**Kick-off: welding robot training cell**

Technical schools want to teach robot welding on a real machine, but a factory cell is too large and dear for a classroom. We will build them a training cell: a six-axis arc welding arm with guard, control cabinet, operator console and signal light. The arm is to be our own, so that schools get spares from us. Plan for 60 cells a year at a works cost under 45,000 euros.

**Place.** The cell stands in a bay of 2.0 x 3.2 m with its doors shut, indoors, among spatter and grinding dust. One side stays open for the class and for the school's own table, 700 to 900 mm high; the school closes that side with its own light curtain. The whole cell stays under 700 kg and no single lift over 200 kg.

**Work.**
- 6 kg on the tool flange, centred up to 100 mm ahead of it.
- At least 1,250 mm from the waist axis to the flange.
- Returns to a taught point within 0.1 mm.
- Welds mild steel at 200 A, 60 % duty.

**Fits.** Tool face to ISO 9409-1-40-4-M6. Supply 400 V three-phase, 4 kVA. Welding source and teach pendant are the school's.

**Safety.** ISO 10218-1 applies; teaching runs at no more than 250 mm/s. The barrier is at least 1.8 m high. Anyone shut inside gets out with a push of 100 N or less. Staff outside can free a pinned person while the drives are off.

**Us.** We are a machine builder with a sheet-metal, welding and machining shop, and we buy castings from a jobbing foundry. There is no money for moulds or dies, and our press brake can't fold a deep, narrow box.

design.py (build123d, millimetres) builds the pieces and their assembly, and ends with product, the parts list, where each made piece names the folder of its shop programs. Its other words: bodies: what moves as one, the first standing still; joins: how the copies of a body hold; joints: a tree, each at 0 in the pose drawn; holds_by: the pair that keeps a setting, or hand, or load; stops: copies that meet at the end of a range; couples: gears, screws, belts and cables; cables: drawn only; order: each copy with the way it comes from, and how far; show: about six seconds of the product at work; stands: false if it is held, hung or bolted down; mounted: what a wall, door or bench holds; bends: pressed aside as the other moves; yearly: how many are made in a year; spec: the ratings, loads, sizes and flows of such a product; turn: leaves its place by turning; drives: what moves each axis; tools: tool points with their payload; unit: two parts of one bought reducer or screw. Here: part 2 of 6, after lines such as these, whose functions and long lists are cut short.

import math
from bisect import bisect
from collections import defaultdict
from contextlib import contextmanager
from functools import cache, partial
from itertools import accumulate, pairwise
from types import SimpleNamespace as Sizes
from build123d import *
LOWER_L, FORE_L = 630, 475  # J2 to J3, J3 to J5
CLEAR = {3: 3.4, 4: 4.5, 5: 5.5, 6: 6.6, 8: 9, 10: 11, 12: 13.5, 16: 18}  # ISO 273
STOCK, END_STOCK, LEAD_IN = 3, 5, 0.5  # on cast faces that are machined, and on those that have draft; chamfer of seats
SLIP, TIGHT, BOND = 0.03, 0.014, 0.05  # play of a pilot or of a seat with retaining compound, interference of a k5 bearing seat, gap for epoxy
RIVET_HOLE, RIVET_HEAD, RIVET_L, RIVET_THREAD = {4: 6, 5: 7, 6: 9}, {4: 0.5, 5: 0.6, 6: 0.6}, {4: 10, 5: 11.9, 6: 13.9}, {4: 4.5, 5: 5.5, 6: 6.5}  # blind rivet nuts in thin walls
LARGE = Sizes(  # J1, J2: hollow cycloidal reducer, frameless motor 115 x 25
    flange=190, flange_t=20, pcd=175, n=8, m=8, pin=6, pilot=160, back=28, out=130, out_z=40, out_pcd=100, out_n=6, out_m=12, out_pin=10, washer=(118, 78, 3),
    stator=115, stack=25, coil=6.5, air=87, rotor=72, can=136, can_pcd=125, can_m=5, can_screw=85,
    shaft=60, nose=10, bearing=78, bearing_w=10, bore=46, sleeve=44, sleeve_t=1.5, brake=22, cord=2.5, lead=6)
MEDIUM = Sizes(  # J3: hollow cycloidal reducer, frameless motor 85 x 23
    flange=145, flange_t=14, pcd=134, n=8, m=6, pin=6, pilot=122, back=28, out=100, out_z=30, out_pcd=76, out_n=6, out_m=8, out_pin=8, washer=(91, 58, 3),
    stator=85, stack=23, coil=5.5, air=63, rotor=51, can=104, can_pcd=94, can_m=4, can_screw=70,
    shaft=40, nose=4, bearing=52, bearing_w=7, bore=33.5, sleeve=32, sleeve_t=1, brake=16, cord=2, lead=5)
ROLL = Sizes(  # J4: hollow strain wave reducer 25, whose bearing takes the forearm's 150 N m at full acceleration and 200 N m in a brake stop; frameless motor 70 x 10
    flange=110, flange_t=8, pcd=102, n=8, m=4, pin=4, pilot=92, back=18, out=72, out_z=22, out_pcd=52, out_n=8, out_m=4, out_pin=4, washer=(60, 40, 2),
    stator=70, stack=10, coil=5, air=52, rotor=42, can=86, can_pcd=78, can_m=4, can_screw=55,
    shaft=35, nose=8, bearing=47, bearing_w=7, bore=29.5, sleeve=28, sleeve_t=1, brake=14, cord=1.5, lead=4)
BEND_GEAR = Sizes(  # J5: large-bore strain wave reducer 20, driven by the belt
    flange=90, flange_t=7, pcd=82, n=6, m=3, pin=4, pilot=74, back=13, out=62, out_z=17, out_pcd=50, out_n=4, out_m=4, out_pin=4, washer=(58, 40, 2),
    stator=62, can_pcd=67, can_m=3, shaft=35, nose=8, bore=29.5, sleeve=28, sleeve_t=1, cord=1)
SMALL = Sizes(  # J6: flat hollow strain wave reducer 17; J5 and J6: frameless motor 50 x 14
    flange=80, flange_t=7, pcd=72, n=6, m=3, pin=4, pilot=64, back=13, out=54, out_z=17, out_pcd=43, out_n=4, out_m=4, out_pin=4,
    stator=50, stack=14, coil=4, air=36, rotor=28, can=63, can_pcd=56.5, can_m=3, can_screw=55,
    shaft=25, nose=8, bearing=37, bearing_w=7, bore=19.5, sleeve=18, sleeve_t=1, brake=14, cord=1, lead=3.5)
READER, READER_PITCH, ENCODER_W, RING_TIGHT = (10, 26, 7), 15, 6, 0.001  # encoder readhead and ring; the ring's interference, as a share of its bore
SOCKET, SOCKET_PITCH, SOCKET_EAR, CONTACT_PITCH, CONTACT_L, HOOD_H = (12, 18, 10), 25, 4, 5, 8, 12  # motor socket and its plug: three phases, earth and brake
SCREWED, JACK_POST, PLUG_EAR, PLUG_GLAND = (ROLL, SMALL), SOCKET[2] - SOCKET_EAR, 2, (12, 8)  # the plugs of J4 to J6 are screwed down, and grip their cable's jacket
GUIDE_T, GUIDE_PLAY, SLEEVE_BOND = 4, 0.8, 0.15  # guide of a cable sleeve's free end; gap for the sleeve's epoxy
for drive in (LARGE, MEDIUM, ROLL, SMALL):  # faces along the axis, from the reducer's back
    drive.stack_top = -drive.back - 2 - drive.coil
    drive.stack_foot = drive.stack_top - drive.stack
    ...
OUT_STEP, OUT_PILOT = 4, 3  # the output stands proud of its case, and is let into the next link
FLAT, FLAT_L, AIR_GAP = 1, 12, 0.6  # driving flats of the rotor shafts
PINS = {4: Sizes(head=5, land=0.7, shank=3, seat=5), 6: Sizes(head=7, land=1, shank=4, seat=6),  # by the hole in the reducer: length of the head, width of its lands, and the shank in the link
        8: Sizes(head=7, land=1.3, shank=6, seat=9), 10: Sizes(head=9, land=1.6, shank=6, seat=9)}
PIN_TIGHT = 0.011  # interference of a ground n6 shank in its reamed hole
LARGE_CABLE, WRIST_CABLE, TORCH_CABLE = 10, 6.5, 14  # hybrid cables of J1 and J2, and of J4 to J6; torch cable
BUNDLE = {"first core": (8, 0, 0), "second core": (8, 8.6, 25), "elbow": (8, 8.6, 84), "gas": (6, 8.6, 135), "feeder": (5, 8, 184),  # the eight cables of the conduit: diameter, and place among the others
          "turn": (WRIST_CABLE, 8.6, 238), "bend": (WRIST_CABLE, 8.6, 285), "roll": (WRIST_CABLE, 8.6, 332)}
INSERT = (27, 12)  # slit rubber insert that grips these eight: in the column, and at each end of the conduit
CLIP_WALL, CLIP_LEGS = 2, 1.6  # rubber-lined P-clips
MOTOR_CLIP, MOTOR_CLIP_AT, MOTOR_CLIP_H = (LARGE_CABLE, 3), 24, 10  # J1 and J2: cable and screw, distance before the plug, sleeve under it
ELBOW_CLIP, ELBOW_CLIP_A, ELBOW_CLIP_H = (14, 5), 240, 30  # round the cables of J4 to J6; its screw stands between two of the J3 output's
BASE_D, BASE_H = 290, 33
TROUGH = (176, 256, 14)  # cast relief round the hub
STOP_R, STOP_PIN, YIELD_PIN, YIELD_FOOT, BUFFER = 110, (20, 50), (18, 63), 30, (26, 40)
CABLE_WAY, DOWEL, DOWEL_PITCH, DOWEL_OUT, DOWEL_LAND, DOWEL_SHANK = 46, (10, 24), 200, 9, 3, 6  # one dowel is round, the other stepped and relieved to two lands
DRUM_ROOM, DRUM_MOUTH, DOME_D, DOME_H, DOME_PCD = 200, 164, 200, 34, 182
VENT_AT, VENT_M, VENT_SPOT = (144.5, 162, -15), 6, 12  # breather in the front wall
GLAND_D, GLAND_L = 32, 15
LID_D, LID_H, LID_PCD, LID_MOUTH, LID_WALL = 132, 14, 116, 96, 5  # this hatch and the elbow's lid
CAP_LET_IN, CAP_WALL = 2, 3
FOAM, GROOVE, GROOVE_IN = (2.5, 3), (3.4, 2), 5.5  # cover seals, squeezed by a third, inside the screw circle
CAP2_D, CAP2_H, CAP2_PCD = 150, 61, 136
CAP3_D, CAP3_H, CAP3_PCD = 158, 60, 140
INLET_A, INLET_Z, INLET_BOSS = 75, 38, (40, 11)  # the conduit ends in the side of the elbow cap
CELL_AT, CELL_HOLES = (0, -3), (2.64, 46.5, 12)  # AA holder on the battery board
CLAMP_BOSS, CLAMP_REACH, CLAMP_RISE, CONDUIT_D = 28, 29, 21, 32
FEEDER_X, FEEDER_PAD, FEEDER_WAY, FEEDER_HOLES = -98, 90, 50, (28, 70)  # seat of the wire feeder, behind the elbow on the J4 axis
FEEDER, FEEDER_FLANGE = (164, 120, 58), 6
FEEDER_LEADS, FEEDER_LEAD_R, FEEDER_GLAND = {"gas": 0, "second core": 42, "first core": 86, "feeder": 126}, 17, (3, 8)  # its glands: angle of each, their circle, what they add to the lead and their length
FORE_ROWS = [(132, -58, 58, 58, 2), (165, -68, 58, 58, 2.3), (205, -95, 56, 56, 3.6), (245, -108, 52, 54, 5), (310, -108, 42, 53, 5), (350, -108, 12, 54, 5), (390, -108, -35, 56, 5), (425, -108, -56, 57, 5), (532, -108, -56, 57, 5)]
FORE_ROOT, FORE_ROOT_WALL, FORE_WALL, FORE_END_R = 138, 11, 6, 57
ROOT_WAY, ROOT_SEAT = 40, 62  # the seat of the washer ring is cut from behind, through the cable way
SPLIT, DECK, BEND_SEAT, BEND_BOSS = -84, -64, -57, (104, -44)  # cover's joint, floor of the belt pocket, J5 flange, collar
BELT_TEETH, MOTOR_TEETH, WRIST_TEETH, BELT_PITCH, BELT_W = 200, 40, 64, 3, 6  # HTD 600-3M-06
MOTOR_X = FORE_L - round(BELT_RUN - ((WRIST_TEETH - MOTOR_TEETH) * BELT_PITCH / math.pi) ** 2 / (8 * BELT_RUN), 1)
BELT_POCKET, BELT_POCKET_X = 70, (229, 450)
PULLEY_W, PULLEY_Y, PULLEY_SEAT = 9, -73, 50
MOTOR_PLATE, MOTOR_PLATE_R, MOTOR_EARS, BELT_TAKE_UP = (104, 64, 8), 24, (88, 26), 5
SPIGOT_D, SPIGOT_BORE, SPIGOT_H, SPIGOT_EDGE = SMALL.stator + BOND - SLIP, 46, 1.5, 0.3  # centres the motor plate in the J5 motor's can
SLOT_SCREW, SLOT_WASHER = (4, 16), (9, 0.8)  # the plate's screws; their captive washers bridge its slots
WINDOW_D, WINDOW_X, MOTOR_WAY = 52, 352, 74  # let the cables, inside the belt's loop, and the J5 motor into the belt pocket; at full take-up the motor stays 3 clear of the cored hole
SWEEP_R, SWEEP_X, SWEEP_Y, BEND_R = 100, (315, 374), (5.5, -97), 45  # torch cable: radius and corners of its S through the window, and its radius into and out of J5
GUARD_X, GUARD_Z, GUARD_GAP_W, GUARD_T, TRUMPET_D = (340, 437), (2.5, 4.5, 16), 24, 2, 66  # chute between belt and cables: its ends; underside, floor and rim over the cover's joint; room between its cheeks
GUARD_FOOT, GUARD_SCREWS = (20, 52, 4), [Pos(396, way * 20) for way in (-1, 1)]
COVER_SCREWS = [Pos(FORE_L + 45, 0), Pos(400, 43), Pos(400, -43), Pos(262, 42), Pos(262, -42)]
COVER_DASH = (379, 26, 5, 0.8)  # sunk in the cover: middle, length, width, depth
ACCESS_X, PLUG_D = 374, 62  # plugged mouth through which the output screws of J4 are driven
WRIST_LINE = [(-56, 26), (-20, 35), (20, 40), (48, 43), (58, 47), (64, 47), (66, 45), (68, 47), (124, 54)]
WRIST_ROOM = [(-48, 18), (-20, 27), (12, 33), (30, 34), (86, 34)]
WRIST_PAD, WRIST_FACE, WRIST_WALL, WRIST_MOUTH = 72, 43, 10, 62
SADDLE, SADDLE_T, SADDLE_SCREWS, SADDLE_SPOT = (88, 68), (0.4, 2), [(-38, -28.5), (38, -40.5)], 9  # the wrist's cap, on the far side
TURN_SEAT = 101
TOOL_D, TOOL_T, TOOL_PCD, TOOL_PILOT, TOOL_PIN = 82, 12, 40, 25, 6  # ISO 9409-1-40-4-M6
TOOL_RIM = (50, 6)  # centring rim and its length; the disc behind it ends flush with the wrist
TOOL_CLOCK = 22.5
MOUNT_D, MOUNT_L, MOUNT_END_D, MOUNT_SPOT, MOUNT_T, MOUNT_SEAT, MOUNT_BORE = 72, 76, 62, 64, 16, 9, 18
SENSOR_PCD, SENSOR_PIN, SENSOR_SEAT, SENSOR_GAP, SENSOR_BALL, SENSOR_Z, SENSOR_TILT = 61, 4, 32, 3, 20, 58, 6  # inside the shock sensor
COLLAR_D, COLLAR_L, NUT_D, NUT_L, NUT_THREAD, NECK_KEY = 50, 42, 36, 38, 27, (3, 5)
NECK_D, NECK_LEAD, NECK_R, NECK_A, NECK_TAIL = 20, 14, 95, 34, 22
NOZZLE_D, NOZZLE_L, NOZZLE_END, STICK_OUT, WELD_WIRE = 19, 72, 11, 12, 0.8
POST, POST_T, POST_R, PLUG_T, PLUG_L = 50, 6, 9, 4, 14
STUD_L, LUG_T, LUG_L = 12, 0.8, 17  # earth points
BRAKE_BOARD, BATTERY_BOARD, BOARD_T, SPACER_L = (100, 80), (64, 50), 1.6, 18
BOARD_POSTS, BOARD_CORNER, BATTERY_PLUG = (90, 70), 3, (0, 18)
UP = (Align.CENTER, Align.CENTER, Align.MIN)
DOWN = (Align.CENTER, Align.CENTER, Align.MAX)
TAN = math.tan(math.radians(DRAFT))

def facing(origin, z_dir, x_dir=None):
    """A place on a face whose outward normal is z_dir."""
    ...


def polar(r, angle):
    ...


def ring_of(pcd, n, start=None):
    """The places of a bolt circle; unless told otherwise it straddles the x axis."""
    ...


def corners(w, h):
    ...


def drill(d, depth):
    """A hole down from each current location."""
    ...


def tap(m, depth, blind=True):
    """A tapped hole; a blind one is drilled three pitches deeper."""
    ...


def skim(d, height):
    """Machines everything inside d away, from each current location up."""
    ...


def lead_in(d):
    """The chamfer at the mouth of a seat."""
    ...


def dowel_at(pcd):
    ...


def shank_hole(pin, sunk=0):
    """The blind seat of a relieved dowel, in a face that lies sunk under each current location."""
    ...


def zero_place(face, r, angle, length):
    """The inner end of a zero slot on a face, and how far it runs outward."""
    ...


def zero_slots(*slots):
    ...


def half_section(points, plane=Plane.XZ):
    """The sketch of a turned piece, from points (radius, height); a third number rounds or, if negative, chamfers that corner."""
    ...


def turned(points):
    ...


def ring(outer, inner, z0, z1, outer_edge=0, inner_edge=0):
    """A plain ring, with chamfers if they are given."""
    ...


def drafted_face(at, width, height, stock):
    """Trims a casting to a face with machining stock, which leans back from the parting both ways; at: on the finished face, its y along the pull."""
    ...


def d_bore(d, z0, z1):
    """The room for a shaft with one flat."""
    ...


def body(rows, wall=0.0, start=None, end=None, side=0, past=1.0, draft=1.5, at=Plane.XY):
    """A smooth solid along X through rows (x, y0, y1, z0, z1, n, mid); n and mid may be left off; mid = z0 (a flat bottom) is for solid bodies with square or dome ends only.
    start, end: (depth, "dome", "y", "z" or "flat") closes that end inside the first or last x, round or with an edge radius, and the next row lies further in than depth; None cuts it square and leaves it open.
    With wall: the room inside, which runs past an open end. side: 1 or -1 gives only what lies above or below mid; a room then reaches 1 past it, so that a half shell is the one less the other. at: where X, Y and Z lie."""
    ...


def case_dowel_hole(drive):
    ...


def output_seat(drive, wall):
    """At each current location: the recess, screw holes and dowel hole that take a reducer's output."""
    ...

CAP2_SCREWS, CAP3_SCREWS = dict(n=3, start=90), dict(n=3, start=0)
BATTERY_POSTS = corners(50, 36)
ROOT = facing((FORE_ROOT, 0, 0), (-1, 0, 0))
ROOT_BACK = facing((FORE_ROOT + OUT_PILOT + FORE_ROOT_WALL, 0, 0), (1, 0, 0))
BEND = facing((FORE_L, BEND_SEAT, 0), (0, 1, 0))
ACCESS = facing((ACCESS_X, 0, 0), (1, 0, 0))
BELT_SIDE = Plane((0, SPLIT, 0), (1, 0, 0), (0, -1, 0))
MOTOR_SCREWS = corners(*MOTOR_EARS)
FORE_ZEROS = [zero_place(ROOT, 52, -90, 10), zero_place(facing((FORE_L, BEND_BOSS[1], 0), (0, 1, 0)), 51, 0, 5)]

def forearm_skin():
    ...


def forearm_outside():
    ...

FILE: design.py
@cache
def forearm_core():
    rows = [(FORE_ROOT + OUT_PILOT + FORE_ROOT_WALL + STOCK, -40, 40, -40, 40, 2, 0), (180, -54, 49, -49, 49, 2.4, 0), (225, -56, 48, -47, 47, 3.4, 0), (310, -56, 35, -46, 46, 4, 0), (345, -56, 6, -45, 45, 4, 0), (368, -56, -22, -40, 40, 3, 0)]
    with BuildPart() as core:
        add(body(rows, draft=0.5))
        with Locations(ACCESS):
            Cylinder(PLUG_D / 2, 90, align=DOWN)
            Cone(PLUG_D / 2 + FORE_WALL + 1, PLUG_D / 2 + FORE_WALL, 18, align=UP)
        for x, d, deep in ((WINDOW_X, WINDOW_D, 34), (MOTOR_X, MOTOR_WAY, 50)):
            with Locations(BELT_SIDE * Pos(x, 0, 4)):
                Cylinder(d / 2, deep, align=DOWN)
    return core.part


def make_forearm():
    with BuildPart() as arm:
        add(forearm_outside())
        add(forearm_core(), mode=Mode.SUBTRACT)
        split(bisect_by=BELT_SIDE, keep=Keep.BOTTOM)
        with BuildSketch(BELT_SIDE):
            with Locations((sum(BELT_POCKET_X) / 2, 0)):
                SlotCenterToCenter(BELT_POCKET_X[1] - BELT_POCKET_X[0], BELT_POCKET)
        extrude(amount=SPLIT - DECK, mode=Mode.SUBTRACT)
        with Locations(BELT_SIDE), Locations(*COVER_SCREWS):
            tap(4, 9)
        with Locations(BELT_SIDE * Pos(MOTOR_X, 0, SPLIT - DECK)), Locations(*MOTOR_SCREWS):
            tap(4, 10, blind=False)
        with Locations(BELT_SIDE * Pos(0, 0, SPLIT - DECK)), Locations(*GUARD_SCREWS):
            tap(4, 10)
        with Locations(facing((FORE_L, BEND_BOSS[1], 0), (0, 1, 0))):
            skim(BEND_BOSS[0] + 2, 5)
        with Locations(BEND):
            skim(BEND_GEAR.flange + 3, 20)
            drill(BEND_GEAR.pilot, 30)
            lead_in(BEND_GEAR.pilot)
            with Locations(dowel_at(BEND_GEAR.pcd)):
                drill(PINS[BEND_GEAR.pin].shank, BEND_SEAT - DECK)
            with Locations(*ring_of(BEND_GEAR.pcd, BEND_GEAR.n)):
                tap(BEND_GEAR.m, 9)
        with Locations(ROOT):
            skim(130, 10)
            output_seat(ROLL, FORE_ROOT_WALL + 2)
            drill(ROOT_WAY, OUT_PILOT + FORE_ROOT_WALL + STOCK)
        with Locations(ROOT_BACK):
            skim(ROOT_SEAT, STOCK + 2)  # seat of the washer ring
        zero_slots(*FORE_ZEROS)
    return arm.part


WRIST_SIDE = facing((0, 0, WRIST_FACE), (0, 0, 1))
WRIST_END = facing((TURN_SEAT, 0, 0), (1, 0, 0))
SADDLE_SEATS = [facing((x, 0, z), (0, 0, -1)) for x, z in SADDLE_SCREWS]
WRIST_ZEROS = [zero_place(WRIST_SIDE, 51, 0, 7), zero_place(facing((WRIST_LINE[-1][0], 0, 0), (1, 0, 0)), 47, 180, 11)]


@cache
def wrist_outside():
    (x0, r0), (x1, r1) = WRIST_LINE[0], WRIST_LINE[-1]
    with BuildPart() as casting:
        revolve(half_section([(x0 - 1, 0), (x0, r0, 10), (*WRIST_LINE[1], 150), (*WRIST_LINE[2], 150), *WRIST_LINE[3:-1], (x1 + END_STOCK + 1, r1 + 0.5), (x1 + END_STOCK + 1, 0)], Plane.XY), Axis.X)
        add(drafted_face(facing((x1, 0, 0), (1, 0, 0)), 120, 120, END_STOCK), mode=Mode.SUBTRACT)
        add(turned([(0, 0), (WRIST_PAD / 2, 0), (WRIST_PAD / 2 - WRIST_FACE * TAN, WRIST_FACE + STOCK, 1), (0, WRIST_FACE + STOCK)]))
    return casting.part


@cache
def wrist_core():
    bore, recess, end = SMALL.pilot / 2 - STOCK, SMALL.flange / 2 + 2 - STOCK, WRIST_LINE[-1][0] + END_STOCK + 1
    with BuildPart() as core:
        revolve(half_section([(WRIST_ROOM[0][0], 0), (*WRIST_ROOM[0], 6), *WRIST_ROOM[1:-1], (*WRIST_ROOM[-1], 2), (WRIST_ROOM[-1][0], bore), (TURN_SEAT + STOCK, bore), (TURN_SEAT + STOCK, recess, 3), (end, recess), (end, 0)], Plane.XY), Axis.X)
    return core.part


def make_wrist():
    with BuildPart() as wrist:
        add(wrist_outside())
        add(wrist_core(), mode=Mode.SUBTRACT)
        with Locations(WRIST_SIDE):
            skim(BEND_BOSS[0] + 4, 10)
            output_seat(BEND_GEAR, WRIST_WALL)
            drill(BEND_GEAR.sleeve + 8, 20)
        with Locations((0, 0, WRIST_FACE - OUT_PILOT - WRIST_WALL)):
            drill(WRIST_MOUTH, 2 * WRIST_FACE)
        with Locations(*SADDLE_SEATS):
            skim(SADDLE_SPOT, 6)
            tap(3, 10, blind=False)
        with Locations(facing((WRIST_LINE[-1][0], 0, 0), (1, 0, 0))):
            skim(120, 10)
        with Locations(WRIST_END):
            skim(SMALL.flange + 4, 30)
            drill(SMALL.pilot, 16)
            lead_in(SMALL.pilot)
            case_dowel_hole(SMALL)
            with Locations(*ring_of(SMALL.pcd, SMALL.n)):
                tap(SMALL.m, 9)
        zero_slots(*WRIST_ZEROS)
    return wrist.part


# ======== Covers, printed in PA12 and painted
def cover(d, h, taper, edge, pcd, screws, t=CAP_WALL):
    """A round cover with a groove for its seal, and deep counterbored bosses for its M4 screws."""
    r, groove = d / 2, pcd / 2 - GROOVE_IN
    with BuildPart() as bosses:
        with Locations((0, 0, 3)):
            with Locations(*ring_of(pcd, **screws)):
                Cylinder(5.8, h - 4, align=UP)
            if taper > t:  # under a sloping wall they end within it, and keep the counterbores shut
                Cone(r, r - taper, h - 2 * t, align=UP, mode=Mode.INTERSECT)
    with BuildPart() as cap:
        revolve(half_section([(0, h), (r - taper, h, edge), (r, 5), (r, 0), (groove - 3, 0), (groove - 3, 4), (r - t, 4), (r - taper - t, h - t, max(edge - t, 1)), (0, h - t)]), Axis.Z)
        add(ring(2 * groove + GROOVE[0], 2 * groove - GROOVE[0], 0, GROOVE[1]), mode=Mode.SUBTRACT)
        add(bosses.part)
        with Locations(*ring_of(pcd, **screws)):
            Cylinder(CLEAR[4] / 2, h, align=UP, mode=Mode.SUBTRACT)
            with Locations((0, 0, 6)):
                skim(8, h)
    return cap.part


def make_shoulder_cap():
    return cover(CAP2_D, CAP2_H, 1, 4, CAP2_PCD, CAP2_SCREWS)


INLET = Rot(0, 0, INLET_A) * facing((CAP3_D / 2 + 2, 0, INLET_Z), (1, 0, 0))


def make_elbow_cap():
    """The conduit ends on its boss, and the cables go on through the bore of J3."""
    with BuildPart() as cap:
        add(cover(CAP3_D, CAP3_H, 2, 4, CAP3_PCD, CAP3_SCREWS))
        with Locations(INLET):
            Cylinder(INLET_BOSS[0] / 2, INLET_BOSS[1], align=DOWN)
            drill(GLAND_D, 20)
    return cap.part


def make_motor_dome():
    return cover(DOME_D, DOME_H, 22, 12, DOME_PCD, dict(n=4))


def make_elbow_lid():  # a hand reaches the J4 plug and the feeder's leads here
    return cover(LID_D, LID_H, 1, 4, LID_PCD, dict(n=4), LID_WALL)


def make_turret_hatch():
    return cover(LID_D, LID_H, 1, 4, LID_PCD, dict(n=4))


def cover_seal(pcd):
    """Drawn free, about the middle of its groove."""
    middle = pcd - 2 * GROOVE_IN
    return ring(middle + FOAM[0], middle - FOAM[0], (GROOVE[1] - FOAM[1]) / 2, (GROOVE[1] + FOAM[1]) / 2)


def make_wrist_cap():
    """A patch of the wrist's skin, thickened outward, so that its rim is square and of full thickness all round."""
    gap, t = SADDLE_T
    skin = [(x, r + gap, 150 * (0 < k < 3)) for k, (x, r) in enumerate(WRIST_LINE[:4])]
    with BuildPart() as bed:
        revolve(half_section([(skin[0][0], 0), *skin, (skin[-1][0], 0)], Plane.XY), Axis.X)
        with BuildSketch():
            SlotOverall(*SADDLE)
        extrude(amount=-2 * WRIST_FACE, mode=Mode.INTERSECT)
    with BuildPart() as cap:
        add(Solid.thicken(Shell(bed.faces().filter_by(lambda face: face.normal_at().Z < -0.5)), t))
        with Locations(*SADDLE_SEATS):
            Cylinder(SADDLE_SPOT / 2 - 0.5, 5.5, align=UP)
            Cylinder(CLEAR[3] / 2, 10, align=UP, mode=Mode.SUBTRACT)
    return cap.part


def make_belt_cover():
    with BuildPart() as shell:
        add(forearm_skin())
        split(bisect_by=BELT_SIDE, keep=Keep.TOP)
        add(body([(x, near + CAP_WALL, DECK, -BELT_POCKET / 2, BELT_POCKET / 2, 4, 0) for x, near in ((198, -87), (222, -101), (250, -108), (400, -108), (FORE_L + 38, -108))], end=(38, "y"), draft=0), mode=Mode.SUBTRACT)
        with Locations(BELT_SIDE), Locations(*COVER_SCREWS):
            Cylinder(CLEAR[4] / 2, 30, align=UP, mode=Mode.SUBTRACT)
            with Locations((0, 0, 4)):
                skim(8, 30)
        with BuildSketch(BELT_SIDE.offset(SPLIT - FORE_ROWS[-1][1] - COVER_DASH[3])):
            with Locations((COVER_DASH[0], 0)):
                SlotOverall(*COVER_DASH[1:3])
        extrude(amount=CAP_WALL, mode=Mode.SUBTRACT)
    return shell.part


def make_belt_guard():
    """Stands inside the belt's loop, so the belt lifts off over it. A ramp between two cheeks carries the wrist's two cables past the belt, and a trumpet leads them into the J5 sleeve."""
    (start, end), (low, high, rim), deck, wide = GUARD_X, GUARD_Z, SPLIT - DECK, GUARD_GAP_W + 2 * GUARD_T
    r, throat, flare = BEND_GEAR.sleeve / 2 - BEND_GEAR.sleeve_t, SPLIT - PULLEY_Y, TRUMPET_D / 2
    crest, ramp, reach = SWEEP_X[1] + SWEEP_R * math.tan(math.radians(30)), SWEEP_R - TORCH_CABLE / 2 - 1.5, FORE_L - flare + 6
    with BuildPart() as guard:
        with BuildSketch(Plane.XZ.offset(GUARD_GAP_W / 2), Plane.XZ.offset(-wide / 2)) as cheek:
            Polygon((start, deck), (end, deck), (end, low), (reach, low), (reach, rim), (crest - 45, rim), (start, 0), align=None)
            fillet(cheek.vertices().filter_by_position(Axis.Y, 0, rim).filter_by(lambda v: v.Y != low), 6)
        extrude(amount=GUARD_T)
        with BuildSketch(Plane.XZ):
            with Locations((crest, high - ramp)):
                Circle(ramp)
                Circle(ramp - high + low, mode=Mode.SUBTRACT)
            with Locations((crest, deck)):
                Rectangle(ramp, rim - deck, align=(Align.MAX, Align.MIN), mode=Mode.INTERSECT)
            with Locations((crest, low)):
                Rectangle(reach - crest, high - low, align=(Align.MIN, Align.MIN))
        extrude(amount=wide / 2, both=True)
        with Locations((FORE_L, 0)):
            skim(2 * flare - 4, rim)
            add(turned([(r, throat), (r, throat + 3, 6), (r + 8.5, 0, 20), (flare - 2, high), (flare, high), (flare, low), (flare - 2.5, low), (r + 9.5, -1.3, 20), (r + 1.5, throat + 2.4, 4), (r + 1.5, throat)]))
        with Locations((GUARD_SCREWS[0].position.X, 0, deck)):
            add(plate(*GUARD_FOOT, 4))
        with Locations(*GUARD_SCREWS), Locations((0, 0, deck)):
            skim(CLEAR[4], GUARD_FOOT[2])
    return guard.part


# ======== Drives: the maker turns can and shaft, and buys reducer, stator, rotor, bearing, brake and encoder
def can_outline(d):
    """Half section of the motor can: its outside from the reducer to the brake, then its inside back again."""
    r, seat, lip = d.can / 2, (d.bearing + SLIP) / 2, d.bearing / 2 - 2
    outside = [(r, -d.back, -0.5), (r, d.can_end, -0.5)]
    inside = [((d.stator + BOND) / 2, -d.back, -0.5), ((d.stator + BOND) / 2, d.stack_foot), (d.stator / 2 - 1.5, d.stack_foot), (d.stator / 2 - 1.5, d.wall), (seat, d.wall, -0.5),
              (seat, d.wall - d.bearing_w), (lip, d.wall - d.bearing_w), (lip, d.can_end, -0.3)]
    return outside + inside[::-1]


def motor_can(d):
    with BuildPart() as can:
        revolve(half_section(can_outline(d)), Axis.Z)
        with Locations((0, 0, -d.back)), Locations(*ring_of(d.can_pcd, 4)):
            drill(CLEAR[d.can_m], -d.back - d.can_end)
        with Locations((-d.lead_r, 0, d.wall)):
            drill(d.lead, d.bearing_w + 2)  # for the phase leads
    return can.part


def rotor_shaft(d):
    """Hollow shaft: nose in the reducer's input, collar, rotor seat, bearing seat, then brake and encoder. The nose has a flat and is bonded into the reducer, so it has no play; the brake's disc floats on a second flat, and the encoder ring is pressed on to a shoulder."""
    nose, collar, seat, journal, tail = (d.shaft - SLIP) / 2, d.rotor / 2 + 2, (d.rotor - BOND) / 2, (d.shaft + TIGHT) / 2, (d.shaft - 1 - SLIP) / 2
    shoulder, ring_seat = min(seat, d.shaft / 2 + 2), (d.shaft - 2) * (1 + RING_TIGHT) / 2
    outside = [(nose, d.nose, -0.5), (nose, -d.back), (d.shaft / 2 + 2, -d.back), (d.shaft / 2 + 2, -d.back - 1), (collar, -d.back - 1), (collar, d.stack_top + 2), (seat, d.stack_top + 2),
               (seat, d.wall + 2), (shoulder, d.wall + 2), (shoulder, d.wall), (journal, d.wall), (journal, d.wall - d.bearing_w), (tail, d.wall - d.bearing_w - 0.5),
               (tail, d.end + ENCODER_W), (ring_seat, d.end + ENCODER_W), (ring_seat, d.end, -0.3)]
    outside = [p for k, p in enumerate(outside) if k == 0 or p != outside[k - 1]]
    with BuildPart() as shaft:
        revolve(half_section([(d.bore / 2, d.nose, -0.3), *outside, (d.bore / 2, d.end, -0.3)]), Axis.Z)
        for across, z0, z1 in shaft_flats(d):
            with Locations((across, 0, z0)):
                Box(5, d.shaft, z1 - z0, align=(Align.MIN, Align.CENTER, Align.MIN), mode=Mode.SUBTRACT)
    return shaft.part


def shaft_flats(d):
    return [(d.shaft / 2 - FLAT, d.nose - FLAT_L, d.nose), ((d.shaft - 1) / 2 - FLAT, d.end, d.can_end - 1)]


def cable_sleeve(d, length):
    """Stands still in the spinning shaft, and keeps the cables off it."""
    with BuildPart() as sleeve:
        with BuildSketch():
            Circle(d.sleeve / 2)
            Circle(d.sleeve / 2 - d.sleeve_t, mode=Mode.SUBTRACT)
        extrude(amount=-length)
    return sleeve.part


def sleeve_guide(d):
    """Screwed on with the readhead, it centres the sleeve's free end in the shaft and gives the cables a rounded mouth."""
    r, bore, low = (d.sleeve + GUIDE_PLAY) / 2, d.sleeve / 2 - d.sleeve_t, READER[2] + 1
    top = low + GUIDE_T
    with BuildPart() as guide:
        with Locations((0, 0, READER[2])):
            Box(*READER[:2], GUIDE_T + 1, align=UP)
        with Locations((0, 0, low)):
            Box(d.reader, READER[1] - 6, GUIDE_T, align=(Align.MAX, Align.CENTER, Align.MIN))
        with Locations((-d.reader, 0)):
            skim(2 * r + 4, top)
            add(turned([(r, low, -0.4), (r + 4, low), (r + 4, top), (bore, top, 0.8), (bore, top - 1), (r, top - 1)]))
        with Locations(*READER_SCREWS):
            skim(CLEAR[3], top)
    return guide.part


def washer_ring(d):
    """Hard steel under the output's screws, which would sink into the aluminium."""
    outer, inner, t = d.washer
    with BuildPart() as washer:
        with BuildSketch():
            Circle(outer / 2)
            Circle(inner / 2, mode=Mode.SUBTRACT)
            with Locations(*ring_of(d.out_pcd, d.out_n)):
                Circle(CLEAR[d.out_m] / 2, mode=Mode.SUBTRACT)
            if d is MEDIUM:
                with Locations(polar(d.out_pcd / 2, -ELBOW_CLIP_A)):
                    Circle(CLEAR[ELBOW_CLIP[1]] / 2, mode=Mode.SUBTRACT)
        extrude(amount=t)
    return washer.part


def output_bearing_zone(d):
    """Inner radius, outer radius, bottom and top of the bearing between case and output."""
    return d.out / 2, d.out / 2 + (d.pilot - d.out) / 4 + 0.5, d.out_z * 0.1, d.out_z * 0.5


def reducer_case(d):
    _, race, low, high = output_bearing_zone(d)
    r, top, groove = (d.pilot - SLIP) / 2, d.out_z - OUT_STEP, 0.78 * d.cord
    with BuildPart() as case:
        revolve(half_section([(d.shaft / 2 + 4.2, -d.back), (d.stator / 2 - 3, -d.back), (d.stator / 2 - 3, -d.back - 1.5), (d.stator / 2, -d.back - 1.5), (d.stator / 2, -d.back), (r, -d.back, -0.4),
                              (r, -2 - 1.4 * d.cord), (d.pilot / 2 - groove, -2 - 1.4 * d.cord), (d.pilot / 2 - groove, -2), (r, -2), (r, 0), (d.flange / 2, 0), (d.flange / 2, d.flange_t, -0.5), (r, d.flange_t), (r, top),
                              (race, top), (race, low), (race - 1, low), (race - 1, -d.back * 0.3), (d.shaft / 2 + 4.2, -d.back * 0.3)]), Axis.Z)
        with Locations((0, 0, d.flange_t)), Locations(*ring_of(d.pcd, d.n)):
            drill(CLEAR[d.m], d.flange_t)
        with Locations(dowel_at(d.pcd)):
            skim(d.pin, d.flange_t)
        with Locations(facing((0, 0, -d.back), (0, 0, -1))), Locations(*ring_of(d.can_pcd, 4)):
            drill(d.can_m, 2.6 * d.can_m)
    return case.part


def reducer_output(d):
    r, low = (d.out - SLIP) / 2, -d.back * 0.3 + 0.4
    with BuildPart() as output:
        revolve(half_section([((d.sleeve + SLEEVE_BOND) / 2, d.out_z), (r, d.out_z, -0.4), (r, low), (d.shaft / 2 + 4.2, low), (d.shaft / 2 + 4.2, d.nose + 1), ((d.sleeve + SLEEVE_BOND) / 2, d.nose + 1)]), Axis.Z)
        with Locations((0, 0, d.out_z)), Locations(*ring_of(d.out_pcd, d.out_n)):
            drill(d.out_m, 2.2 * d.out_m)
        with Locations(Pos(0, 0, d.out_z) * dowel_at(d.out_pcd)):
            drill(d.out_pin, PINS[d.out_pin].head + 1)
    return output.part


def reducer_input(d):
    """It runs in the reducer's own bearings, which are left off."""
    with BuildPart() as hub:
        revolve(half_section([(0, -d.back), (d.shaft / 2 + 4, -d.back), (d.shaft / 2 + 4, d.nose + 0.9), (0, d.nose + 0.9)]), Axis.Z)
        add(d_bore(d.shaft, -d.back, d.nose + 1), mode=Mode.SUBTRACT)
        with Locations((0, 0, d.nose - FLAT_L + 0.5)):
            drill(d.shaft, d.nose + d.back)
        with Locations(facing((0, 0, -d.back), (0, 0, -1))):
            lead_in(d.shaft)
    return hub.part


def reducer_bearing(d):
    inner, outer, low, high = output_bearing_zone(d)
    return ring(2 * outer, 2 * inner + 0.05, low, high)


def reducer_seal(d):
    inner, outer, _, high = output_bearing_zone(d)
    top = d.out_z - OUT_STEP
    lip, leg = inner - 0.12 * (outer - inner), (outer - inner) / 4  # the lip is drawn free: the output spreads it
    return turned([(outer, high + 1), (outer, top), (inner + 0.1, top), (lip, high + 1 + leg), (inner + 0.1, high + 1), (inner + 1.6 * leg, high + 1), (inner + 1.6 * leg, top - leg), (outer - leg, top - leg), (outer - leg, high + 1)])


def o_ring(d):
    with BuildPart() as cord:
        with Locations((0, 0, -2 - 0.7 * d.cord)):
            Torus(d.pilot / 2 - 0.28 * d.cord, d.cord / 2)
    return cord.part


def stator(d):
    with BuildPart() as stack:
        add(ring(d.stator, d.air, d.stack_foot, d.stack_top, outer_edge=0.4))
        with Locations((0, 0, d.stack_foot)), PolarLocations(d.air / 2, 12):
            Box(2.4, 1.5, d.stack, align=UP, mode=Mode.SUBTRACT)
        for z, way in ((d.stack_top, 1), (d.stack_foot, -1)):  # end windings
            revolve(half_section([(d.air / 2 + 1.5, z), (d.stator / 2 - 2.5, z), (d.stator / 2 - 2.5, z + way * d.coil, -1), (d.air / 2 + 1.5, z + way * d.coil, -1)]), Axis.Z)
    return stack.part


def rotor(d):
    with BuildPart() as magnets:
        add(ring(d.air - 2 * AIR_GAP, d.rotor, d.stack_foot - 2, d.stack_top + 2, inner_edge=0.4))
        with Locations((0, 0, d.stack_foot - 2)), PolarLocations(d.air / 2 - AIR_GAP, 10):
            Box(3, 0.6, d.stack + 4, align=UP, mode=Mode.SUBTRACT)
    return magnets.part


def bearing_ring(d, outer):
    race = d.shaft + 0.32 * (d.bearing - d.shaft)
    return ring(d.bearing, race + 0.4, 0, d.bearing_w, outer_edge=0.3) if outer else ring(race, d.shaft, 0, d.bearing_w, inner_edge=0.3)


def on_brake(d, r, angle):
    """A place on the brake's back; its x points outward."""
    return Rot(0, 0, angle) * facing((r, 0, d.brake_end), (0, 0, -1))


def clip_axis(d, m):
    """Where the cable lies in a P-clip whose screw stands at the origin; it runs along y."""
    r = d / 2 + CLIP_WALL
    return Pos(r + m + 0.5, 0, r)


READER_SCREWS, SOCKET_SCREWS = ([Pos(0, pitch / 2), Pos(0, -pitch / 2)] for pitch in (READER_PITCH, SOCKET_PITCH))
READER_SOCKETS = [facing((0, way * READER[1] / 2, READER[2] - 2), (0, way, 0)) for way in (-1, 1)]  # keyed, for the encoder's lead and the battery's
CONTACTS = [Pos((x - 0.5) * CONTACT_PITCH, y * CONTACT_PITCH) for x in (0, 1) for y in (-1, 0, 1)]
for drive in (LARGE, MEDIUM, ROLL, SMALL):
    drive.reader_at, drive.socket_at, drive.earth_at = on_brake(drive, drive.reader, 0), on_brake(drive, drive.socket, 180), on_brake(drive, drive.socket, -90) * Rot(0, 0, 90)
    drive.brake_holes = [*(drive.reader_at * at for at in READER_SCREWS), *(drive.socket_at * at for at in SOCKET_SCREWS), drive.earth_at]
LARGE.clip_at = LARGE.socket_at * Pos(-clip_axis(*MOTOR_CLIP).position.X, -MOTOR_CLIP_AT)
LARGE.brake_holes.append(LARGE.clip_at)

def brake_body(d):
    r, room, pilot = d.can / 2 - 0.5, d.lead_r - d.lead / 2 - 0.6, d.bearing / 2 - 2 - SLIP
    with BuildPart() as brake:
        revolve(half_section([(d.shaft / 2 + 1, d.can_end + 1.5), (pilot, d.can_end + 1.5), (pilot, d.can_end), (r, d.can_end), (r, d.brake_end, -0.5), (d.shaft / 2 + 1, d.brake_end),
                              (d.shaft / 2 + 1, d.can_end - 7), (room, d.can_end - 7), (room, d.can_end - 2), (d.shaft / 2 + 1, d.can_end - 2)]), Axis.Z)
        with Locations((0, 0, d.can_end)):
            with Locations(*ring_of(d.can_pcd, 4)):
                drill(CLEAR[d.can_m], d.brake)
            with Locations((-d.lead_r, 0)):
                drill(d.lead, d.brake)
        with Locations(*d.brake_holes):
            drill(3, 7)
    return brake.part


def brake_disc(d):
    with BuildPart() as disc:
        with Locations((0, 0, d.can_end - 2.1)):
            Cylinder(d.lead_r - d.lead / 2 - 1.2, 4.8, align=DOWN)
        add(d_bore(d.shaft - 1, d.end, 0), mode=Mode.SUBTRACT)
    return disc.part


def encoder_ring(d):
    return ring(d.ring, d.shaft - 2, d.end, d.end + ENCODER_W, inner_edge=0.2)


def make_readhead():
    with BuildPart() as head:
        Box(*READER, align=UP)
        chamfer(head.edges().filter_by(Axis.Z), 1.5)
        with Locations((0, 0, READER[2])), Locations(*READER_SCREWS):
            drill(CLEAR[3], READER[2])
            drill(6, 3)
        with Locations(*READER_SOCKETS):
            Box(5, 3.2, 3, align=DOWN, mode=Mode.SUBTRACT)
    return head.part


def contact_cells(size, z, mode):
    """Each contact lies in a cell of its own; the first is narrower, as the key."""
    for k, at in enumerate(CONTACTS):
        with Locations(at * Pos(0, 0, z)):
            Box(size - 0.8 * (k == 0), size, CONTACT_L, align=DOWN, mode=mode)


def motor_socket(latched):
    with BuildPart() as socket:
        Box(*SOCKET, align=UP)
        with BuildSketch():
            SlotCenterToCenter(SOCKET_PITCH, 7, rotation=90)
            with Locations(*SOCKET_SCREWS):
                Circle(CLEAR[3] / 2, mode=Mode.SUBTRACT)
        extrude(amount=SOCKET_EAR)
        contact_cells(CONTACT_PITCH - 1, SOCKET[2], Mode.SUBTRACT)
        if latched:
            with BuildSketch(Plane.YZ):  # ramp of the latch
                Polygon((SOCKET[1] / 2, SOCKET[2] - 1.8), (SOCKET[1] / 2 + 0.6, SOCKET[2] - 1.8), (SOCKET[1] / 2, SOCKET[2]), align=None)
            extrude(amount=2, both=True)
    return socket.part


def make_motor_plug():
    side, top = SOCKET[1] / 2, SOCKET[2]
    with BuildPart() as plug:
        with Locations((0, 0, top)):
            Box(*SOCKET[:2], HOOD_H, align=UP)
        chamfer(plug.edges().group_by(Axis.Z)[-1], 1)
        contact_cells(CONTACT_PITCH - 1.2, top, Mode.ADD)
        with BuildSketch(Plane.YZ):  # latch
            Polygon((side, top + 10), (side + 1.7, top + 10), (side + 1.7, top - 2.8), (side + 0.7, top - 2.8), (side + 0.1, top - 1.85), (side + 0.7, top - 1.85), (side + 0.7, top + 8), (side, top + 8), align=None)
        extrude(amount=2, both=True)
    return plug.part


def make_wrist_plug():
    """Two screws hold it to the socket's jack posts, and its gland grips the jacket, so no twist reaches a contact."""
    top, (gland, gland_l) = SOCKET[2], PLUG_GLAND
    with BuildPart() as plug:
        with Locations((0, 0, top)):
            Box(*SOCKET[:2], HOOD_H, align=UP)
        with BuildSketch(Plane.XY.offset(top)):
            SlotCenterToCenter(SOCKET_PITCH, 7, rotation=90)
            with Locations(*SOCKET_SCREWS):
                Circle(CLEAR[3] / 2, mode=Mode.SUBTRACT)
        extrude(amount=PLUG_EAR)
        contact_cells(CONTACT_PITCH - 1.2, top, Mode.ADD)
        with Locations((0, 0, top + HOOD_H)):
            add(turned([(WRIST_CABLE / 2, 0), (gland / 2 - 0.2, 0), (gland / 2 - 0.2, gland_l, 2), (WRIST_CABLE / 2, gland_l)]))
    return plug.part


def p_clip(d, m):
    """Rubber-lined, and drawn closed; band and lining are one."""
    axis, wide = clip_axis(d, m), 3 * m
    with BuildPart() as clip:
        with BuildSketch():
            Circle(wide / 2)
            Rectangle(axis.position.X, wide, align=(Align.MIN, Align.CENTER))
            Circle(CLEAR[m] / 2, mode=Mode.SUBTRACT)
        extrude(amount=CLIP_LEGS)
        with Locations(axis * Rot(90, 0, 0)):
            Cylinder(d / 2 + CLIP_WALL - 0.1, wide)
            Cylinder(d / 2, wide, mode=Mode.SUBTRACT)
    return clip.part


def make_cable_insert():
    """It is squeezed in its seat and onto each cable; the slits through which they are laid in are left off."""
    with BuildPart() as insert:
        with BuildSketch():
            Circle(INSERT[0] / 2 + 0.2)
            for d, r, angle in BUNDLE.values():
                with Locations(polar(r, angle)):
                    Circle(d / 2 - 0.1, mode=Mode.SUBTRACT)
        extrude(amount=INSERT[1] / 2, both=True)
    return insert.part


def make_motor_plate():
    """Front of the J5 motor: it holds the second bearing, its spigot brings that in line with the first, and its slots tension the belt."""
    d = SMALL
    with BuildPart() as plate:
        with BuildSketch():
            RectangleRounded(*MOTOR_PLATE[:2], MOTOR_PLATE_R)
        extrude(amount=MOTOR_PLATE[2])
        revolve(half_section([(SPIGOT_BORE / 2, 0), (SPIGOT_BORE / 2, -SPIGOT_H), (SPIGOT_D / 2, -SPIGOT_H, -SPIGOT_EDGE), (SPIGOT_D / 2, 0)]), Axis.Z)
        with Locations(facing((0, 0, 0), (0, 0, -1))):
            drill(d.bearing + SLIP, d.bearing_w)
            lead_in(d.bearing + SLIP)
            drill(d.bearing - 4, MOTOR_PLATE[2])
            with Locations(*ring_of(d.can_pcd, 4)):
                tap(d.can_m, MOTOR_PLATE[2], blind=False)
        with BuildSketch():
            with Locations(*MOTOR_SCREWS):
                SlotCenterToCenter(BELT_TAKE_UP, CLEAR[4])
        extrude(amount=MOTOR_PLATE[2], mode=Mode.SUBTRACT)
    return plate.part


MOTOR_PULLEY_D, WRIST_PULLEY_D = (round(teeth * BELT_PITCH / math.pi - 0.76, 2) for teeth in (MOTOR_TEETH, WRIST_TEETH))
PULLEY_Z = PULLEY_Y - BEND_SEAT  # in the frame of the J5 reducer
MOTOR_SEAT = DECK - SMALL.back


def make_pulley_shaft():
    """Input of the J5 reducer; its mouth is flared round the belt guard's trumpet."""
    d, end = BEND_GEAR, PULLEY_Z - PULLEY_W
    with BuildPart() as shaft:
        revolve(half_section([(d.bore / 2, d.nose, -0.3), ((d.shaft - SLIP) / 2, d.nose, -0.5), ((d.shaft - SLIP) / 2, -d.back), (d.shaft / 2 + 3, -d.back), (d.shaft / 2 + 3, -d.back - 1), (PULLEY_SEAT / 2 + 2, -d.back - 1),
                              (PULLEY_SEAT / 2 + 2, PULLEY_Z), ((PULLEY_SEAT - SLIP) / 2, PULLEY_Z), ((PULLEY_SEAT - SLIP) / 2, end, -0.3), (PULLEY_SEAT / 2 - 1.5, end), (d.bore / 2, -d.back + 1)]), Axis.Z)
        for across, z0, z1 in PULLEY_FLATS:
            with Locations((across, 0, z0)):
                Box(5, PULLEY_SEAT, z1 - z0, align=(Align.MIN, Align.CENTER, Align.MIN), mode=Mode.SUBTRACT)
    return shaft.part


PULLEY_FLATS = [(BEND_GEAR.shaft / 2 - FLAT, BEND_GEAR.nose - FLAT_L, BEND_GEAR.nose), (PULLEY_SEAT / 2 - FLAT, PULLEY_Z - PULLEY_W, PULLEY_Z)]


def pulley_tap(d):
    """The set screw stands opposite the flat, draws it tight, and ends below the roots of the teeth."""
    return facing((-d / 2, 0, PULLEY_W / 2), (-1, 0, 0))


def pulley(d, bore, flanged):
    """Only one pulley has flanges, so that the belt slides off the other; the teeth are left off."""
    r, lip = d / 2, (PULLEY_W - BELT_W) / 2 - 0.5
    rim = [(r + 3, 0), (r + 3, lip), (r, lip), (r, PULLEY_W - lip), (r + 3, PULLEY_W - lip), (r + 3, PULLEY_W)] if flanged else [(r, 0, -0.5), (r, PULLEY_W, -0.5)]
    with BuildPart() as wheel:
        revolve(half_section([(0, 0), *rim, (0, PULLEY_W)]), Axis.Z)
        add(d_bore(bore, 0, PULLEY_W), mode=Mode.SUBTRACT)
        with Locations((0, 0, PULLEY_W), facing((0, 0, 0), (0, 0, -1))):
            lead_in(bore)
        with Locations(pulley_tap(d)):
            drill(3, r - bore / 2 + 1)
    return wheel.part


def make_belt():
    span = FORE_L - MOTOR_X
    lean = math.degrees(math.asin((WRIST_PULLEY_D - MOTOR_PULLEY_D) / 2 / span))
    with BuildPart() as belt:
        with BuildSketch():
            for back, mode in ((1.3, Mode.ADD), (0, Mode.SUBTRACT)):
                with BuildLine():
                    small = CenterArc((-span, 0), MOTOR_PULLEY_D / 2 + back, 90 + lean, 180 - 2 * lean)
                    large = CenterArc((0, 0), WRIST_PULLEY_D / 2 + back, -90 - lean, 180 + 2 * lean)
                    Line(small @ 1, large @ 0)
                    Line(large @ 1, small @ 0)
                make_face(mode=mode)
        extrude(amount=BELT_W / 2, both=True)
    return belt.part


def make_blanking_plug():
    r = PLUG_D / 2
    return turned([(0, 2.5), (r + 5, 2.5, 1.5), (r + 5, 0), (r + 0.4, 0), (r + 0.4, -6, -1), (r - 2, -6), (r - 2, 0), (0, 0)])


# ======== Tool flange and torch; z runs toward the wire's tip
TOOL_SCREWS = [Rot(0, 0, TOOL_CLOCK + 45) * at for at in ring_of(TOOL_PCD, 4)]
TOOL_DOWEL = Rot(0, 0, TOOL_CLOCK + 45) * Pos(TOOL_PCD / 2, 0)
TOOL_ZERO = zero_place(Pos(0, 0, TOOL_T - TOOL_RIM[1]), 40, 180, 5)
SENSOR_SCREWS, SENSOR_DOWEL = [Rot(0, 0, TOOL_CLOCK) * at for at in ring_of(SENSOR_PCD, 4)], Rot(0, 0, TOOL_CLOCK) * Pos(SENSOR_PCD / 2, 0)


def make_tool_flange():
    d = SMALL
    with BuildPart() as flange:
        revolve(half_section([(d.out / 2, -OUT_PILOT, -0.4), (TOOL_D / 2, -OUT_PILOT, -0.5), (TOOL_D / 2, TOOL_T - TOOL_RIM[1], -0.8), (TOOL_RIM[0] / 2, TOOL_T - TOOL_RIM[1]), (TOOL_RIM[0] / 2, TOOL_T, -0.5),
                              (TOOL_PILOT / 2, TOOL_T, -0.5), (TOOL_PILOT / 2, 0), (d.out / 2, 0)]), Axis.Z)
        with Locations((0, 0, TOOL_T)):
            with Locations(*ring_of(d.out_pcd, d.out_n)):
                drill(CLEAR[d.out_m], TOOL_T)
                drill(7.5, 4.5)
            with PolarLocations(d.out_pcd / 2, d.out_n, 180 / d.out_n):  # the screw heads reach the rim, so their seats are open notches
                Box(10, 7.5, 4.5, align=(Align.MIN, Align.CENTER, Align.MAX), mode=Mode.SUBTRACT)
            with Locations(*TOOL_SCREWS):
                tap(6, TOOL_T, blind=False)
            with Locations(TOOL_DOWEL):
                drill(TOOL_PIN, PINS[TOOL_PIN].head + 1)
            with Locations(dowel_at(d.out_pcd)):
                drill(PINS[d.out_pin].shank, TOOL_T)
        zero_slots(TOOL_ZERO)
    return flange.part


def make_torch_mount():
    """Adapter between the tool flange and the shock sensor."""
    r, pilot, bore = MOUNT_D / 2, (TOOL_PILOT - SLIP) / 2, MOUNT_BORE / 2
    with BuildPart() as mount:
        revolve(half_section([(bore, -4), (pilot, -4, -0.5), (pilot, 0), (r, 0, -0.5), (r, MOUNT_T, -0.3), (TOOL_PILOT / 2, MOUNT_T, -0.5), (TOOL_PILOT / 2, MOUNT_T - 4), (bore, MOUNT_T - 4)]), Axis.Z)
        with Locations((0, 0, MOUNT_T)):
            with Locations(*TOOL_SCREWS):
                drill(CLEAR[6], MOUNT_T)
                drill(10.5, MOUNT_T - MOUNT_SEAT)
            with Locations(*SENSOR_SCREWS):
                tap(4, 11)
            with Locations(TOOL_DOWEL):
                drill(PINS[TOOL_PIN].shank, MOUNT_T)
            with Locations(SENSOR_DOWEL):
                shank_hole(SENSOR_PIN)
    return mount.part


def make_shock_sensor():
    """Bought. A spring holds the torch body's ball on three seats; a knock tilts it and opens a switch. Spring, seats and switch are left off."""
    r, pilot, bore, end = MOUNT_D / 2, (TOOL_PILOT - SLIP) / 2, MOUNT_BORE / 2, MOUNT_L - SENSOR_GAP
    with BuildPart() as housing:
        revolve(half_section([(bore, MOUNT_T - 3), (pilot, MOUNT_T - 3, -0.5), (pilot, MOUNT_T), (r, MOUNT_T, -0.3), (r, MOUNT_SPOT), (MOUNT_END_D / 2, end), (17.5, end), (17.5, SENSOR_Z - 22), (bore, SENSOR_Z - 22)]), Axis.Z)
        with Locations((0, 0, SENSOR_Z)):
            Sphere(SENSOR_BALL + SLIP, mode=Mode.SUBTRACT)
        with Locations((0, 0, end)), Locations(*SENSOR_SCREWS):
            drill(CLEAR[4], end - MOUNT_T)
            drill(7.5, end - SENSOR_SEAT)
        with Locations(Pos(0, 0, MOUNT_T) * SENSOR_DOWEL):
            skim(SENSOR_PIN, PINS[SENSOR_PIN].head + 1)
    return housing.part


def make_torch_body():
    """The shock sensor's moving part: it takes the torch cable in a swivel, and carries the neck, which a key clocks."""
    r, ball = COLLAR_D / 2, SENSOR_Z - MOUNT_L
    with BuildPart() as coupling:
        revolve(half_section([(0, ball), (14, ball), (14, 0), (r + 1, 0), (r + 1, 3), (r, 3), (r, COLLAR_L, -3), (NUT_THREAD / 2, COLLAR_L), (NUT_THREAD / 2, COLLAR_L + 16, -1),
                              (NECK_D / 2, COLLAR_L + 16), (NECK_D / 2, COLLAR_L), (0, COLLAR_L)]), Axis.Z)
        with Locations((0, 0, ball)):
            Sphere(SENSOR_BALL)
            drill(MOUNT_BORE - 2, SENSOR_BALL)
            skim(12, COLLAR_L - ball)
        with Locations((0, 0, COLLAR_L - 12)), PolarLocations(r, 2):
            Box(4, 30, 14, mode=Mode.SUBTRACT)  # spanner flats
        with Locations((NECK_D / 2, 0, COLLAR_L + 16)):
            Box(3.6, NECK_KEY[0] + SLIP, NECK_KEY[1] + 0.5, align=DOWN, mode=Mode.SUBTRACT)
    return coupling.part


def make_union_nut():
    r = NUT_D / 2
    with BuildPart() as nut:
        revolve(half_section([(NUT_THREAD / 2, 2), (r + 2, 2, -1), (r + 2, 14, -1), (r - 1, 16), (r - 1, 20), (r, 22), (r, NUT_L - 8), (r - 5, NUT_L), (NECK_D / 2 + 0.2, NUT_L), (NECK_D / 2 + 0.2, 20), (NUT_THREAD / 2, 20)]), Axis.Z)
    return nut.part


NECK_BEND = NUT_L + NECK_LEAD
NECK_END = Pos(-NECK_R, 0, NECK_BEND) * Rot(0, -NECK_A, 0) * Pos(NECK_R, 0, NECK_TAIL)


def make_swan_neck():
    with BuildPart() as neck:
        with BuildLine(Plane.XZ) as path:
            Line((0, 0), (0, NECK_BEND))
            bend = JernArc((0, NECK_BEND), (0, 1), NECK_R, NECK_A)
            Line(bend @ 1, bend @ 1 + (bend % 1) * NECK_TAIL)
        with BuildSketch():
            Circle(NECK_D / 2 - SLIP)
            Circle(3.5, mode=Mode.SUBTRACT)
        sweep(path=path.line)
        add(ring(NUT_THREAD - 3, 10, 16, 20))  # the union nut bears on this collar
        with Locations((NECK_D / 2, 0, 16)):
            Box(3, *NECK_KEY, align=DOWN)
        with Locations(NECK_END):
            add(turned([(3.5, 0), (7, 0), (7, 12), (5, 12), (5, 42), (3, 42), (3, 32), (2, 32), (2, 2), (3.5, 2)]))  # tip holder
            with Locations((0, 0, 22)):
                Cylinder(1, 12, rotation=(90, 0, 0), mode=Mode.SUBTRACT)  # gas ports
    return neck.part


def make_gas_nozzle():
    r, end = NOZZLE_D / 2, NOZZLE_END / 2
    return turned([(7, 0), (r, 0), (r, 26), (end, NOZZLE_L), (end - 1, NOZZLE_L), (r - 2, 26), (7, 14)])


def make_contact_tip():
    """M6 tip, with the wire standing out of it."""
    return turned([(0, 34), (3, 34), (3, 42), (4, 42), (4, 52), (2.2, NOZZLE_L - 2), (WELD_WIRE / 2, NOZZLE_L - 2), (WELD_WIRE / 2, NOZZLE_L + STICK_OUT), (0, NOZZLE_L + STICK_OUT)])


FEEDER_GLANDS = {lead: Pos(*polar(FEEDER_LEAD_R, -angle)) for lead, angle in FEEDER_LEADS.items()}


def make_wire_feeder():
    """Bought: four driven rolls and the gas valve behind the flange, the spool in the round end, a door on the far side. A gland grips each of its leads."""
    length, high, wide = FEEDER
    end = FEEDER_FLANGE + length
    with BuildPart() as feeder:
        with BuildSketch():
            Circle(FEEDER_PAD / 2)
            with Locations(*corners(*FEEDER_HOLES)):
                Circle(CLEAR[5] / 2, mode=Mode.SUBTRACT)
        extrude(amount=FEEDER_FLANGE)
        with BuildSketch(Plane.XZ) as side:
            with Locations((0, FEEDER_FLANGE)):
                Rectangle(high, length, align=(Align.CENTER, Align.MIN))
            fillet(side.vertices().group_by(Axis.Y)[-1], high / 2 - 1)
            fillet(side.vertices().group_by(Axis.Y)[0], 12)
        extrude(amount=wide / 2, both=True)
        with Locations(facing((0, wide / 2, end - high / 2), (0, 1, 0))):
            add(turned([(0, 0), (high / 2 - 6, 0), (high / 2 - 7, 2, 1), (8, 2), (7, 12, 2), (0, 12)]))  # lid of the spool, and its knob
        add(ring(FEEDER_WAY - 0.2, FEEDER_WAY - 4, -3, 0, outer_edge=0.5))  # pilot
        add(ring(22, 15, -16, 0, outer_edge=1))  # swivel of the torch cable
        for lead, at in FEEDER_GLANDS.items():
            with Locations(at):
                add(ring(BUNDLE[lead][0] + FEEDER_GLAND[0], BUNDLE[lead][0], -FEEDER_GLAND[1], 0))
    return feeder.part


def make_conduit_gland():
    """M32 x 1.5 fitting for corrugated conduit."""
    r = GLAND_D / 2
    with BuildPart() as gland:
        revolve(half_section([(INSERT[0] / 2, -GLAND_L), (r, -GLAND_L), (r, 0), (r + 4.5, 0), (r + 4.5, 24, -1.5), (r + 0.3, 24), (r + 0.3, 6), (INSERT[0] / 2, 6)]), Axis.Z)
    return gland.part


def make_conduit_clamp():
    with BuildPart() as clamp:
        Cylinder(CLAMP_BOSS / 2, CLAMP_RISE + 4, align=UP)
        fillet(clamp.edges().sort_by(Axis.Z)[-1], 5)
        with Locations((0, CLAMP_REACH, CLAMP_RISE)):
            Cylinder(CONDUIT_D / 2 + 3.5, 16, rotation=(0, 90, 0))
            Cylinder(CONDUIT_D / 2 + 0.5, 40, rotation=(0, 90, 0), mode=Mode.SUBTRACT)
        Cylinder(CLEAR[5] / 2, 30, align=UP, mode=Mode.SUBTRACT)
        with Locations((0, 0, 10)):
            skim(9.5, 20)
    return clamp.part


def make_yield_pin():
    r, foot, floor = YIELD_PIN[0] / 2, YIELD_FOOT / 2, BASE_H - TROUGH[2]
    return turned([(0, 0), (foot, 0, -0.5), (foot, floor, -0.5), (r + 3, floor), (r, floor + 4), (r, YIELD_PIN[1], -1), (0, YIELD_PIN[1])])


def make_buffer():
    return ring(BUFFER[0], YIELD_PIN[0] - 0.6, 0, BUFFER[1], outer_edge=0.5)


def make_breather():
    return turned([(1, -8), (VENT_M / 2, -8, -0.4), (VENT_M / 2, 0), (5, 0), (5, 3, 1), (1, 3)])


def board(size, posts, holes=()):
    with BuildPart() as pcb:
        with BuildSketch():
            RectangleRounded(*size, BOARD_CORNER)
            with Locations(*posts):
                Circle(1.6, mode=Mode.SUBTRACT)
            for at in holes:
                with Locations(at):
                    Circle(CELL_HOLES[0] / 2, mode=Mode.SUBTRACT)
        extrude(amount=BOARD_T)
    return pcb.part


def make_battery_board():
    return board(BATTERY_BOARD, BATTERY_POSTS, [Pos(*CELL_AT) * at for at in corners(*CELL_HOLES[1:])[1:3]])


def make_brake_board():
    return board(BRAKE_BOARD, corners(*BOARD_POSTS))


def standoff(length, male, female):
    with BuildPart() as spacer:
        with BuildSketch():
            RegularPolygon(2.75, 6, major_radius=False)
        extrude(amount=length)
        Cylinder(1.5, male, align=DOWN)
        with Locations((0, 0, length)):
            drill(3, female)
    return spacer.part


# ======== Standard fasteners
HEADS = {3: (5.5, 2.5), 4: (7, 3), 5: (8.5, 4), 6: (10, 5), 8: (13, 6), 10: (16, 8), 12: (18, 10), 16: (24, 14)}  # ISO 4762: head, key


def cap_screw(m, length):
    head, key = HEADS[m]
    with BuildPart() as screw:
        revolve(half_section([(0, -length), (m / 2, -length), (m / 2, 0), (head / 2, 0), (head / 2, m, -m / 10), (0, m)]), Axis.Z)
        with BuildSketch(Plane.XY.offset(m)):
            RegularPolygon(key / 2, 6, major_radius=False)
        extrude(amount=-m / 2, mode=Mode.SUBTRACT)
    return screw.part


def make_washer_screw():
    """The captive washer is drawn as one with the head."""
    (m, length), (d, t) = SLOT_SCREW, SLOT_WASHER
    with BuildPart() as screw:
        Cylinder(d / 2, t, align=UP)
        with Locations((0, 0, t)):
            add(cap_screw(m, length))
    return screw.part


def hex_nut(m, flats, height):
    with BuildPart() as nut:
        with BuildSketch():
            RegularPolygon(flats / 2, 6, major_radius=False)
            Circle(m / 2, mode=Mode.SUBTRACT)
        extrude(amount=height)
    return nut.part


def set_screw(m, length, key):
    with BuildPart() as screw:
        revolve(half_section([(0, -length), (m / 2, -length, -m / 9), (m / 2, 0), (0, 0)]), Axis.Z)
        with BuildSketch():
            RegularPolygon(key / 2, 6, major_radius=False)
        extrude(amount=-0.4 * m, mode=Mode.SUBTRACT)
    return screw.part


def rivet_nut(m):
    """As sold; the collar that setting folds behind the wall is left off."""
    r, neck, head, end = RIVET_HOLE[m] / 2 - 0.05, 0.4 * RIVET_HOLE[m], RIVET_HEAD[m], -RIVET_L[m]
    return turned([(neck, head), (r + 0.5, head), (r + 0.5, 0), (r, 0), (r, end, -0.4), (m / 2, end), (m / 2, end + RIVET_THREAD[m]), (neck, end + RIVET_THREAD[m])])


def make_earth_stud():
    return turned([(0, 0), (6.5, 0), (6.5, LUG_T), (2.5, LUG_T), (2.5, STUD_L, -0.4), (0, STUD_L)])


def make_cable_bush():
    r = SIGNAL_D / 2
    return turned([(r - 1.5, 1.5, 0.7), (r + 1.5, 1.5, 0.7), (r + 1.5, 0), (r + 0.2, 0), (r + 0.2, -POST_T - 1, -0.5), (r - 1.5, -POST_T - 1)])


def make_earth_lug():
    with BuildPart() as lug:
        with BuildSketch():
            Circle(5)
            Rectangle(LUG_L, 4, align=(Align.MIN, Align.CENTER))
            Circle(2.65, mode=Mode.SUBTRACT)
        extrude(amount=LUG_T)
        with Locations(facing((LUG_L, 0, 2.8), (1, 0, 0))):
            Cylinder(2.7, 9, align=DOWN)
            drill(4, 7)
    return lug.part


def make_motor_lug():
    with BuildPart() as lug:
        with BuildSketch():
            Circle(3)
            Rectangle(9, 3, align=(Align.MIN, Align.CENTER))
            Circle(1.6, mode=Mode.SUBTRACT)
        extrude(amount=LUG_T)
        with Locations(facing((9, 0, 1.8), (1, 0, 0))):
            Cylinder(1.7, 5, align=DOWN)
            drill(2, 4)
    return lug.part


def dowel(d, length):
    return turned([(0, 0), (d / 2, 0, -0.5), (d / 2, length, -0.5), (0, length)])


def relieved_dowel(d, head, land, shank, seat):
    """Its shank is pressed in up to the shoulder; its head bears on two lands only, which look along x."""
    r, foot, top = d / 2, (shank + PIN_TIGHT) / 2, seat + head
    with BuildPart() as pin:
        add(turned([(0, 0), (foot, 0, -0.5), (foot, seat), (r, seat), (r, top, -0.5), (0, top)]))
        with BuildSketch(Plane.XY.offset(seat)):
            Circle(r + 1)
            Polygon((r, -land / 2), (r, land / 2), (0, 0.8 * r), (-r, land / 2), (-r, -land / 2), (0, -0.8 * r), align=None, mode=Mode.SUBTRACT)
        extrude(amount=head, mode=Mode.SUBTRACT)
    return pin.part


def make_diamond_dowel():
    """Its lands stand square to the line to the round dowel."""
    return relieved_dowel(DOWEL[0], DOWEL_OUT, DOWEL_LAND, DOWEL_SHANK, DOWEL[1] - DOWEL_OUT)


# ======== Stock shapes: plate, tube, folded sheet and mesh
def plate(w, h, t, r=0, holes=()):
    """A flat plate on z = 0; holes: (diameter, places)."""
    with BuildPart() as part:
        with BuildSketch():
            RectangleRounded(w, h, r) if r else Rectangle(w, h)
            for d, places in holes:
                with Locations(*places):
                    Circle(d / 2, mode=Mode.SUBTRACT)
        extrude(amount=t)
    return part.part


SIDES = {"+y": (0, 1, 0), "-y": (0, -1, 0), "+z": (0, 0, 1), "-z": (0, 0, -1)}
BOTH, FIRST, LAST = (True, True), (True, False), (False, True)


def tube(section, length, mitre=(False, False), holes=()):
    """Square tube along x from 0; mitre: which of its ends are mitred toward -z; holes: (side, along, diameter[, across]), each through one wall."""
    size, wall, r = section
    with BuildPart() as part:
        with BuildSketch(Plane.YZ):
            RectangleRounded(size, size, r)
            RectangleRounded(size - 2 * wall, size - 2 * wall, r - wall, mode=Mode.SUBTRACT)
        extrude(amount=length)
        if mitre[0]:
            split(bisect_by=Plane((size / 2, 0, 0), z_dir=(1, 0, 1)))
        if mitre[1]:
            split(bisect_by=Plane((length - size / 2, 0, 0), z_dir=(-1, 0, 1)))
        for side, along, d, *across in holes:
            with Locations(facing(Vector(along, 0, 0) + Vector(SIDES[side]) * size / 2, SIDES[side]) * Pos(0, sum(across))):
                drill(d, wall + 0.5)
    return part.part


def angle_sheet(w, depth, t, length, r):
    """An L of sheet with its corner on the y axis, one leg toward -x and one toward -z."""
    with BuildPart() as part:
        with BuildSketch(Plane.XZ) as outline:
            Polygon((-w, 0), (-w, -t), (-t, -t), (-t, -depth), (0, -depth), (0, 0), align=None)
            for corner, radius in (((0, 0, 0), r + t), ((-t, -t, 0), r)):
                fillet(outline.vertices().sort_by_distance(corner)[0], radius)
        extrude(amount=length / 2, both=True)
    return part.part
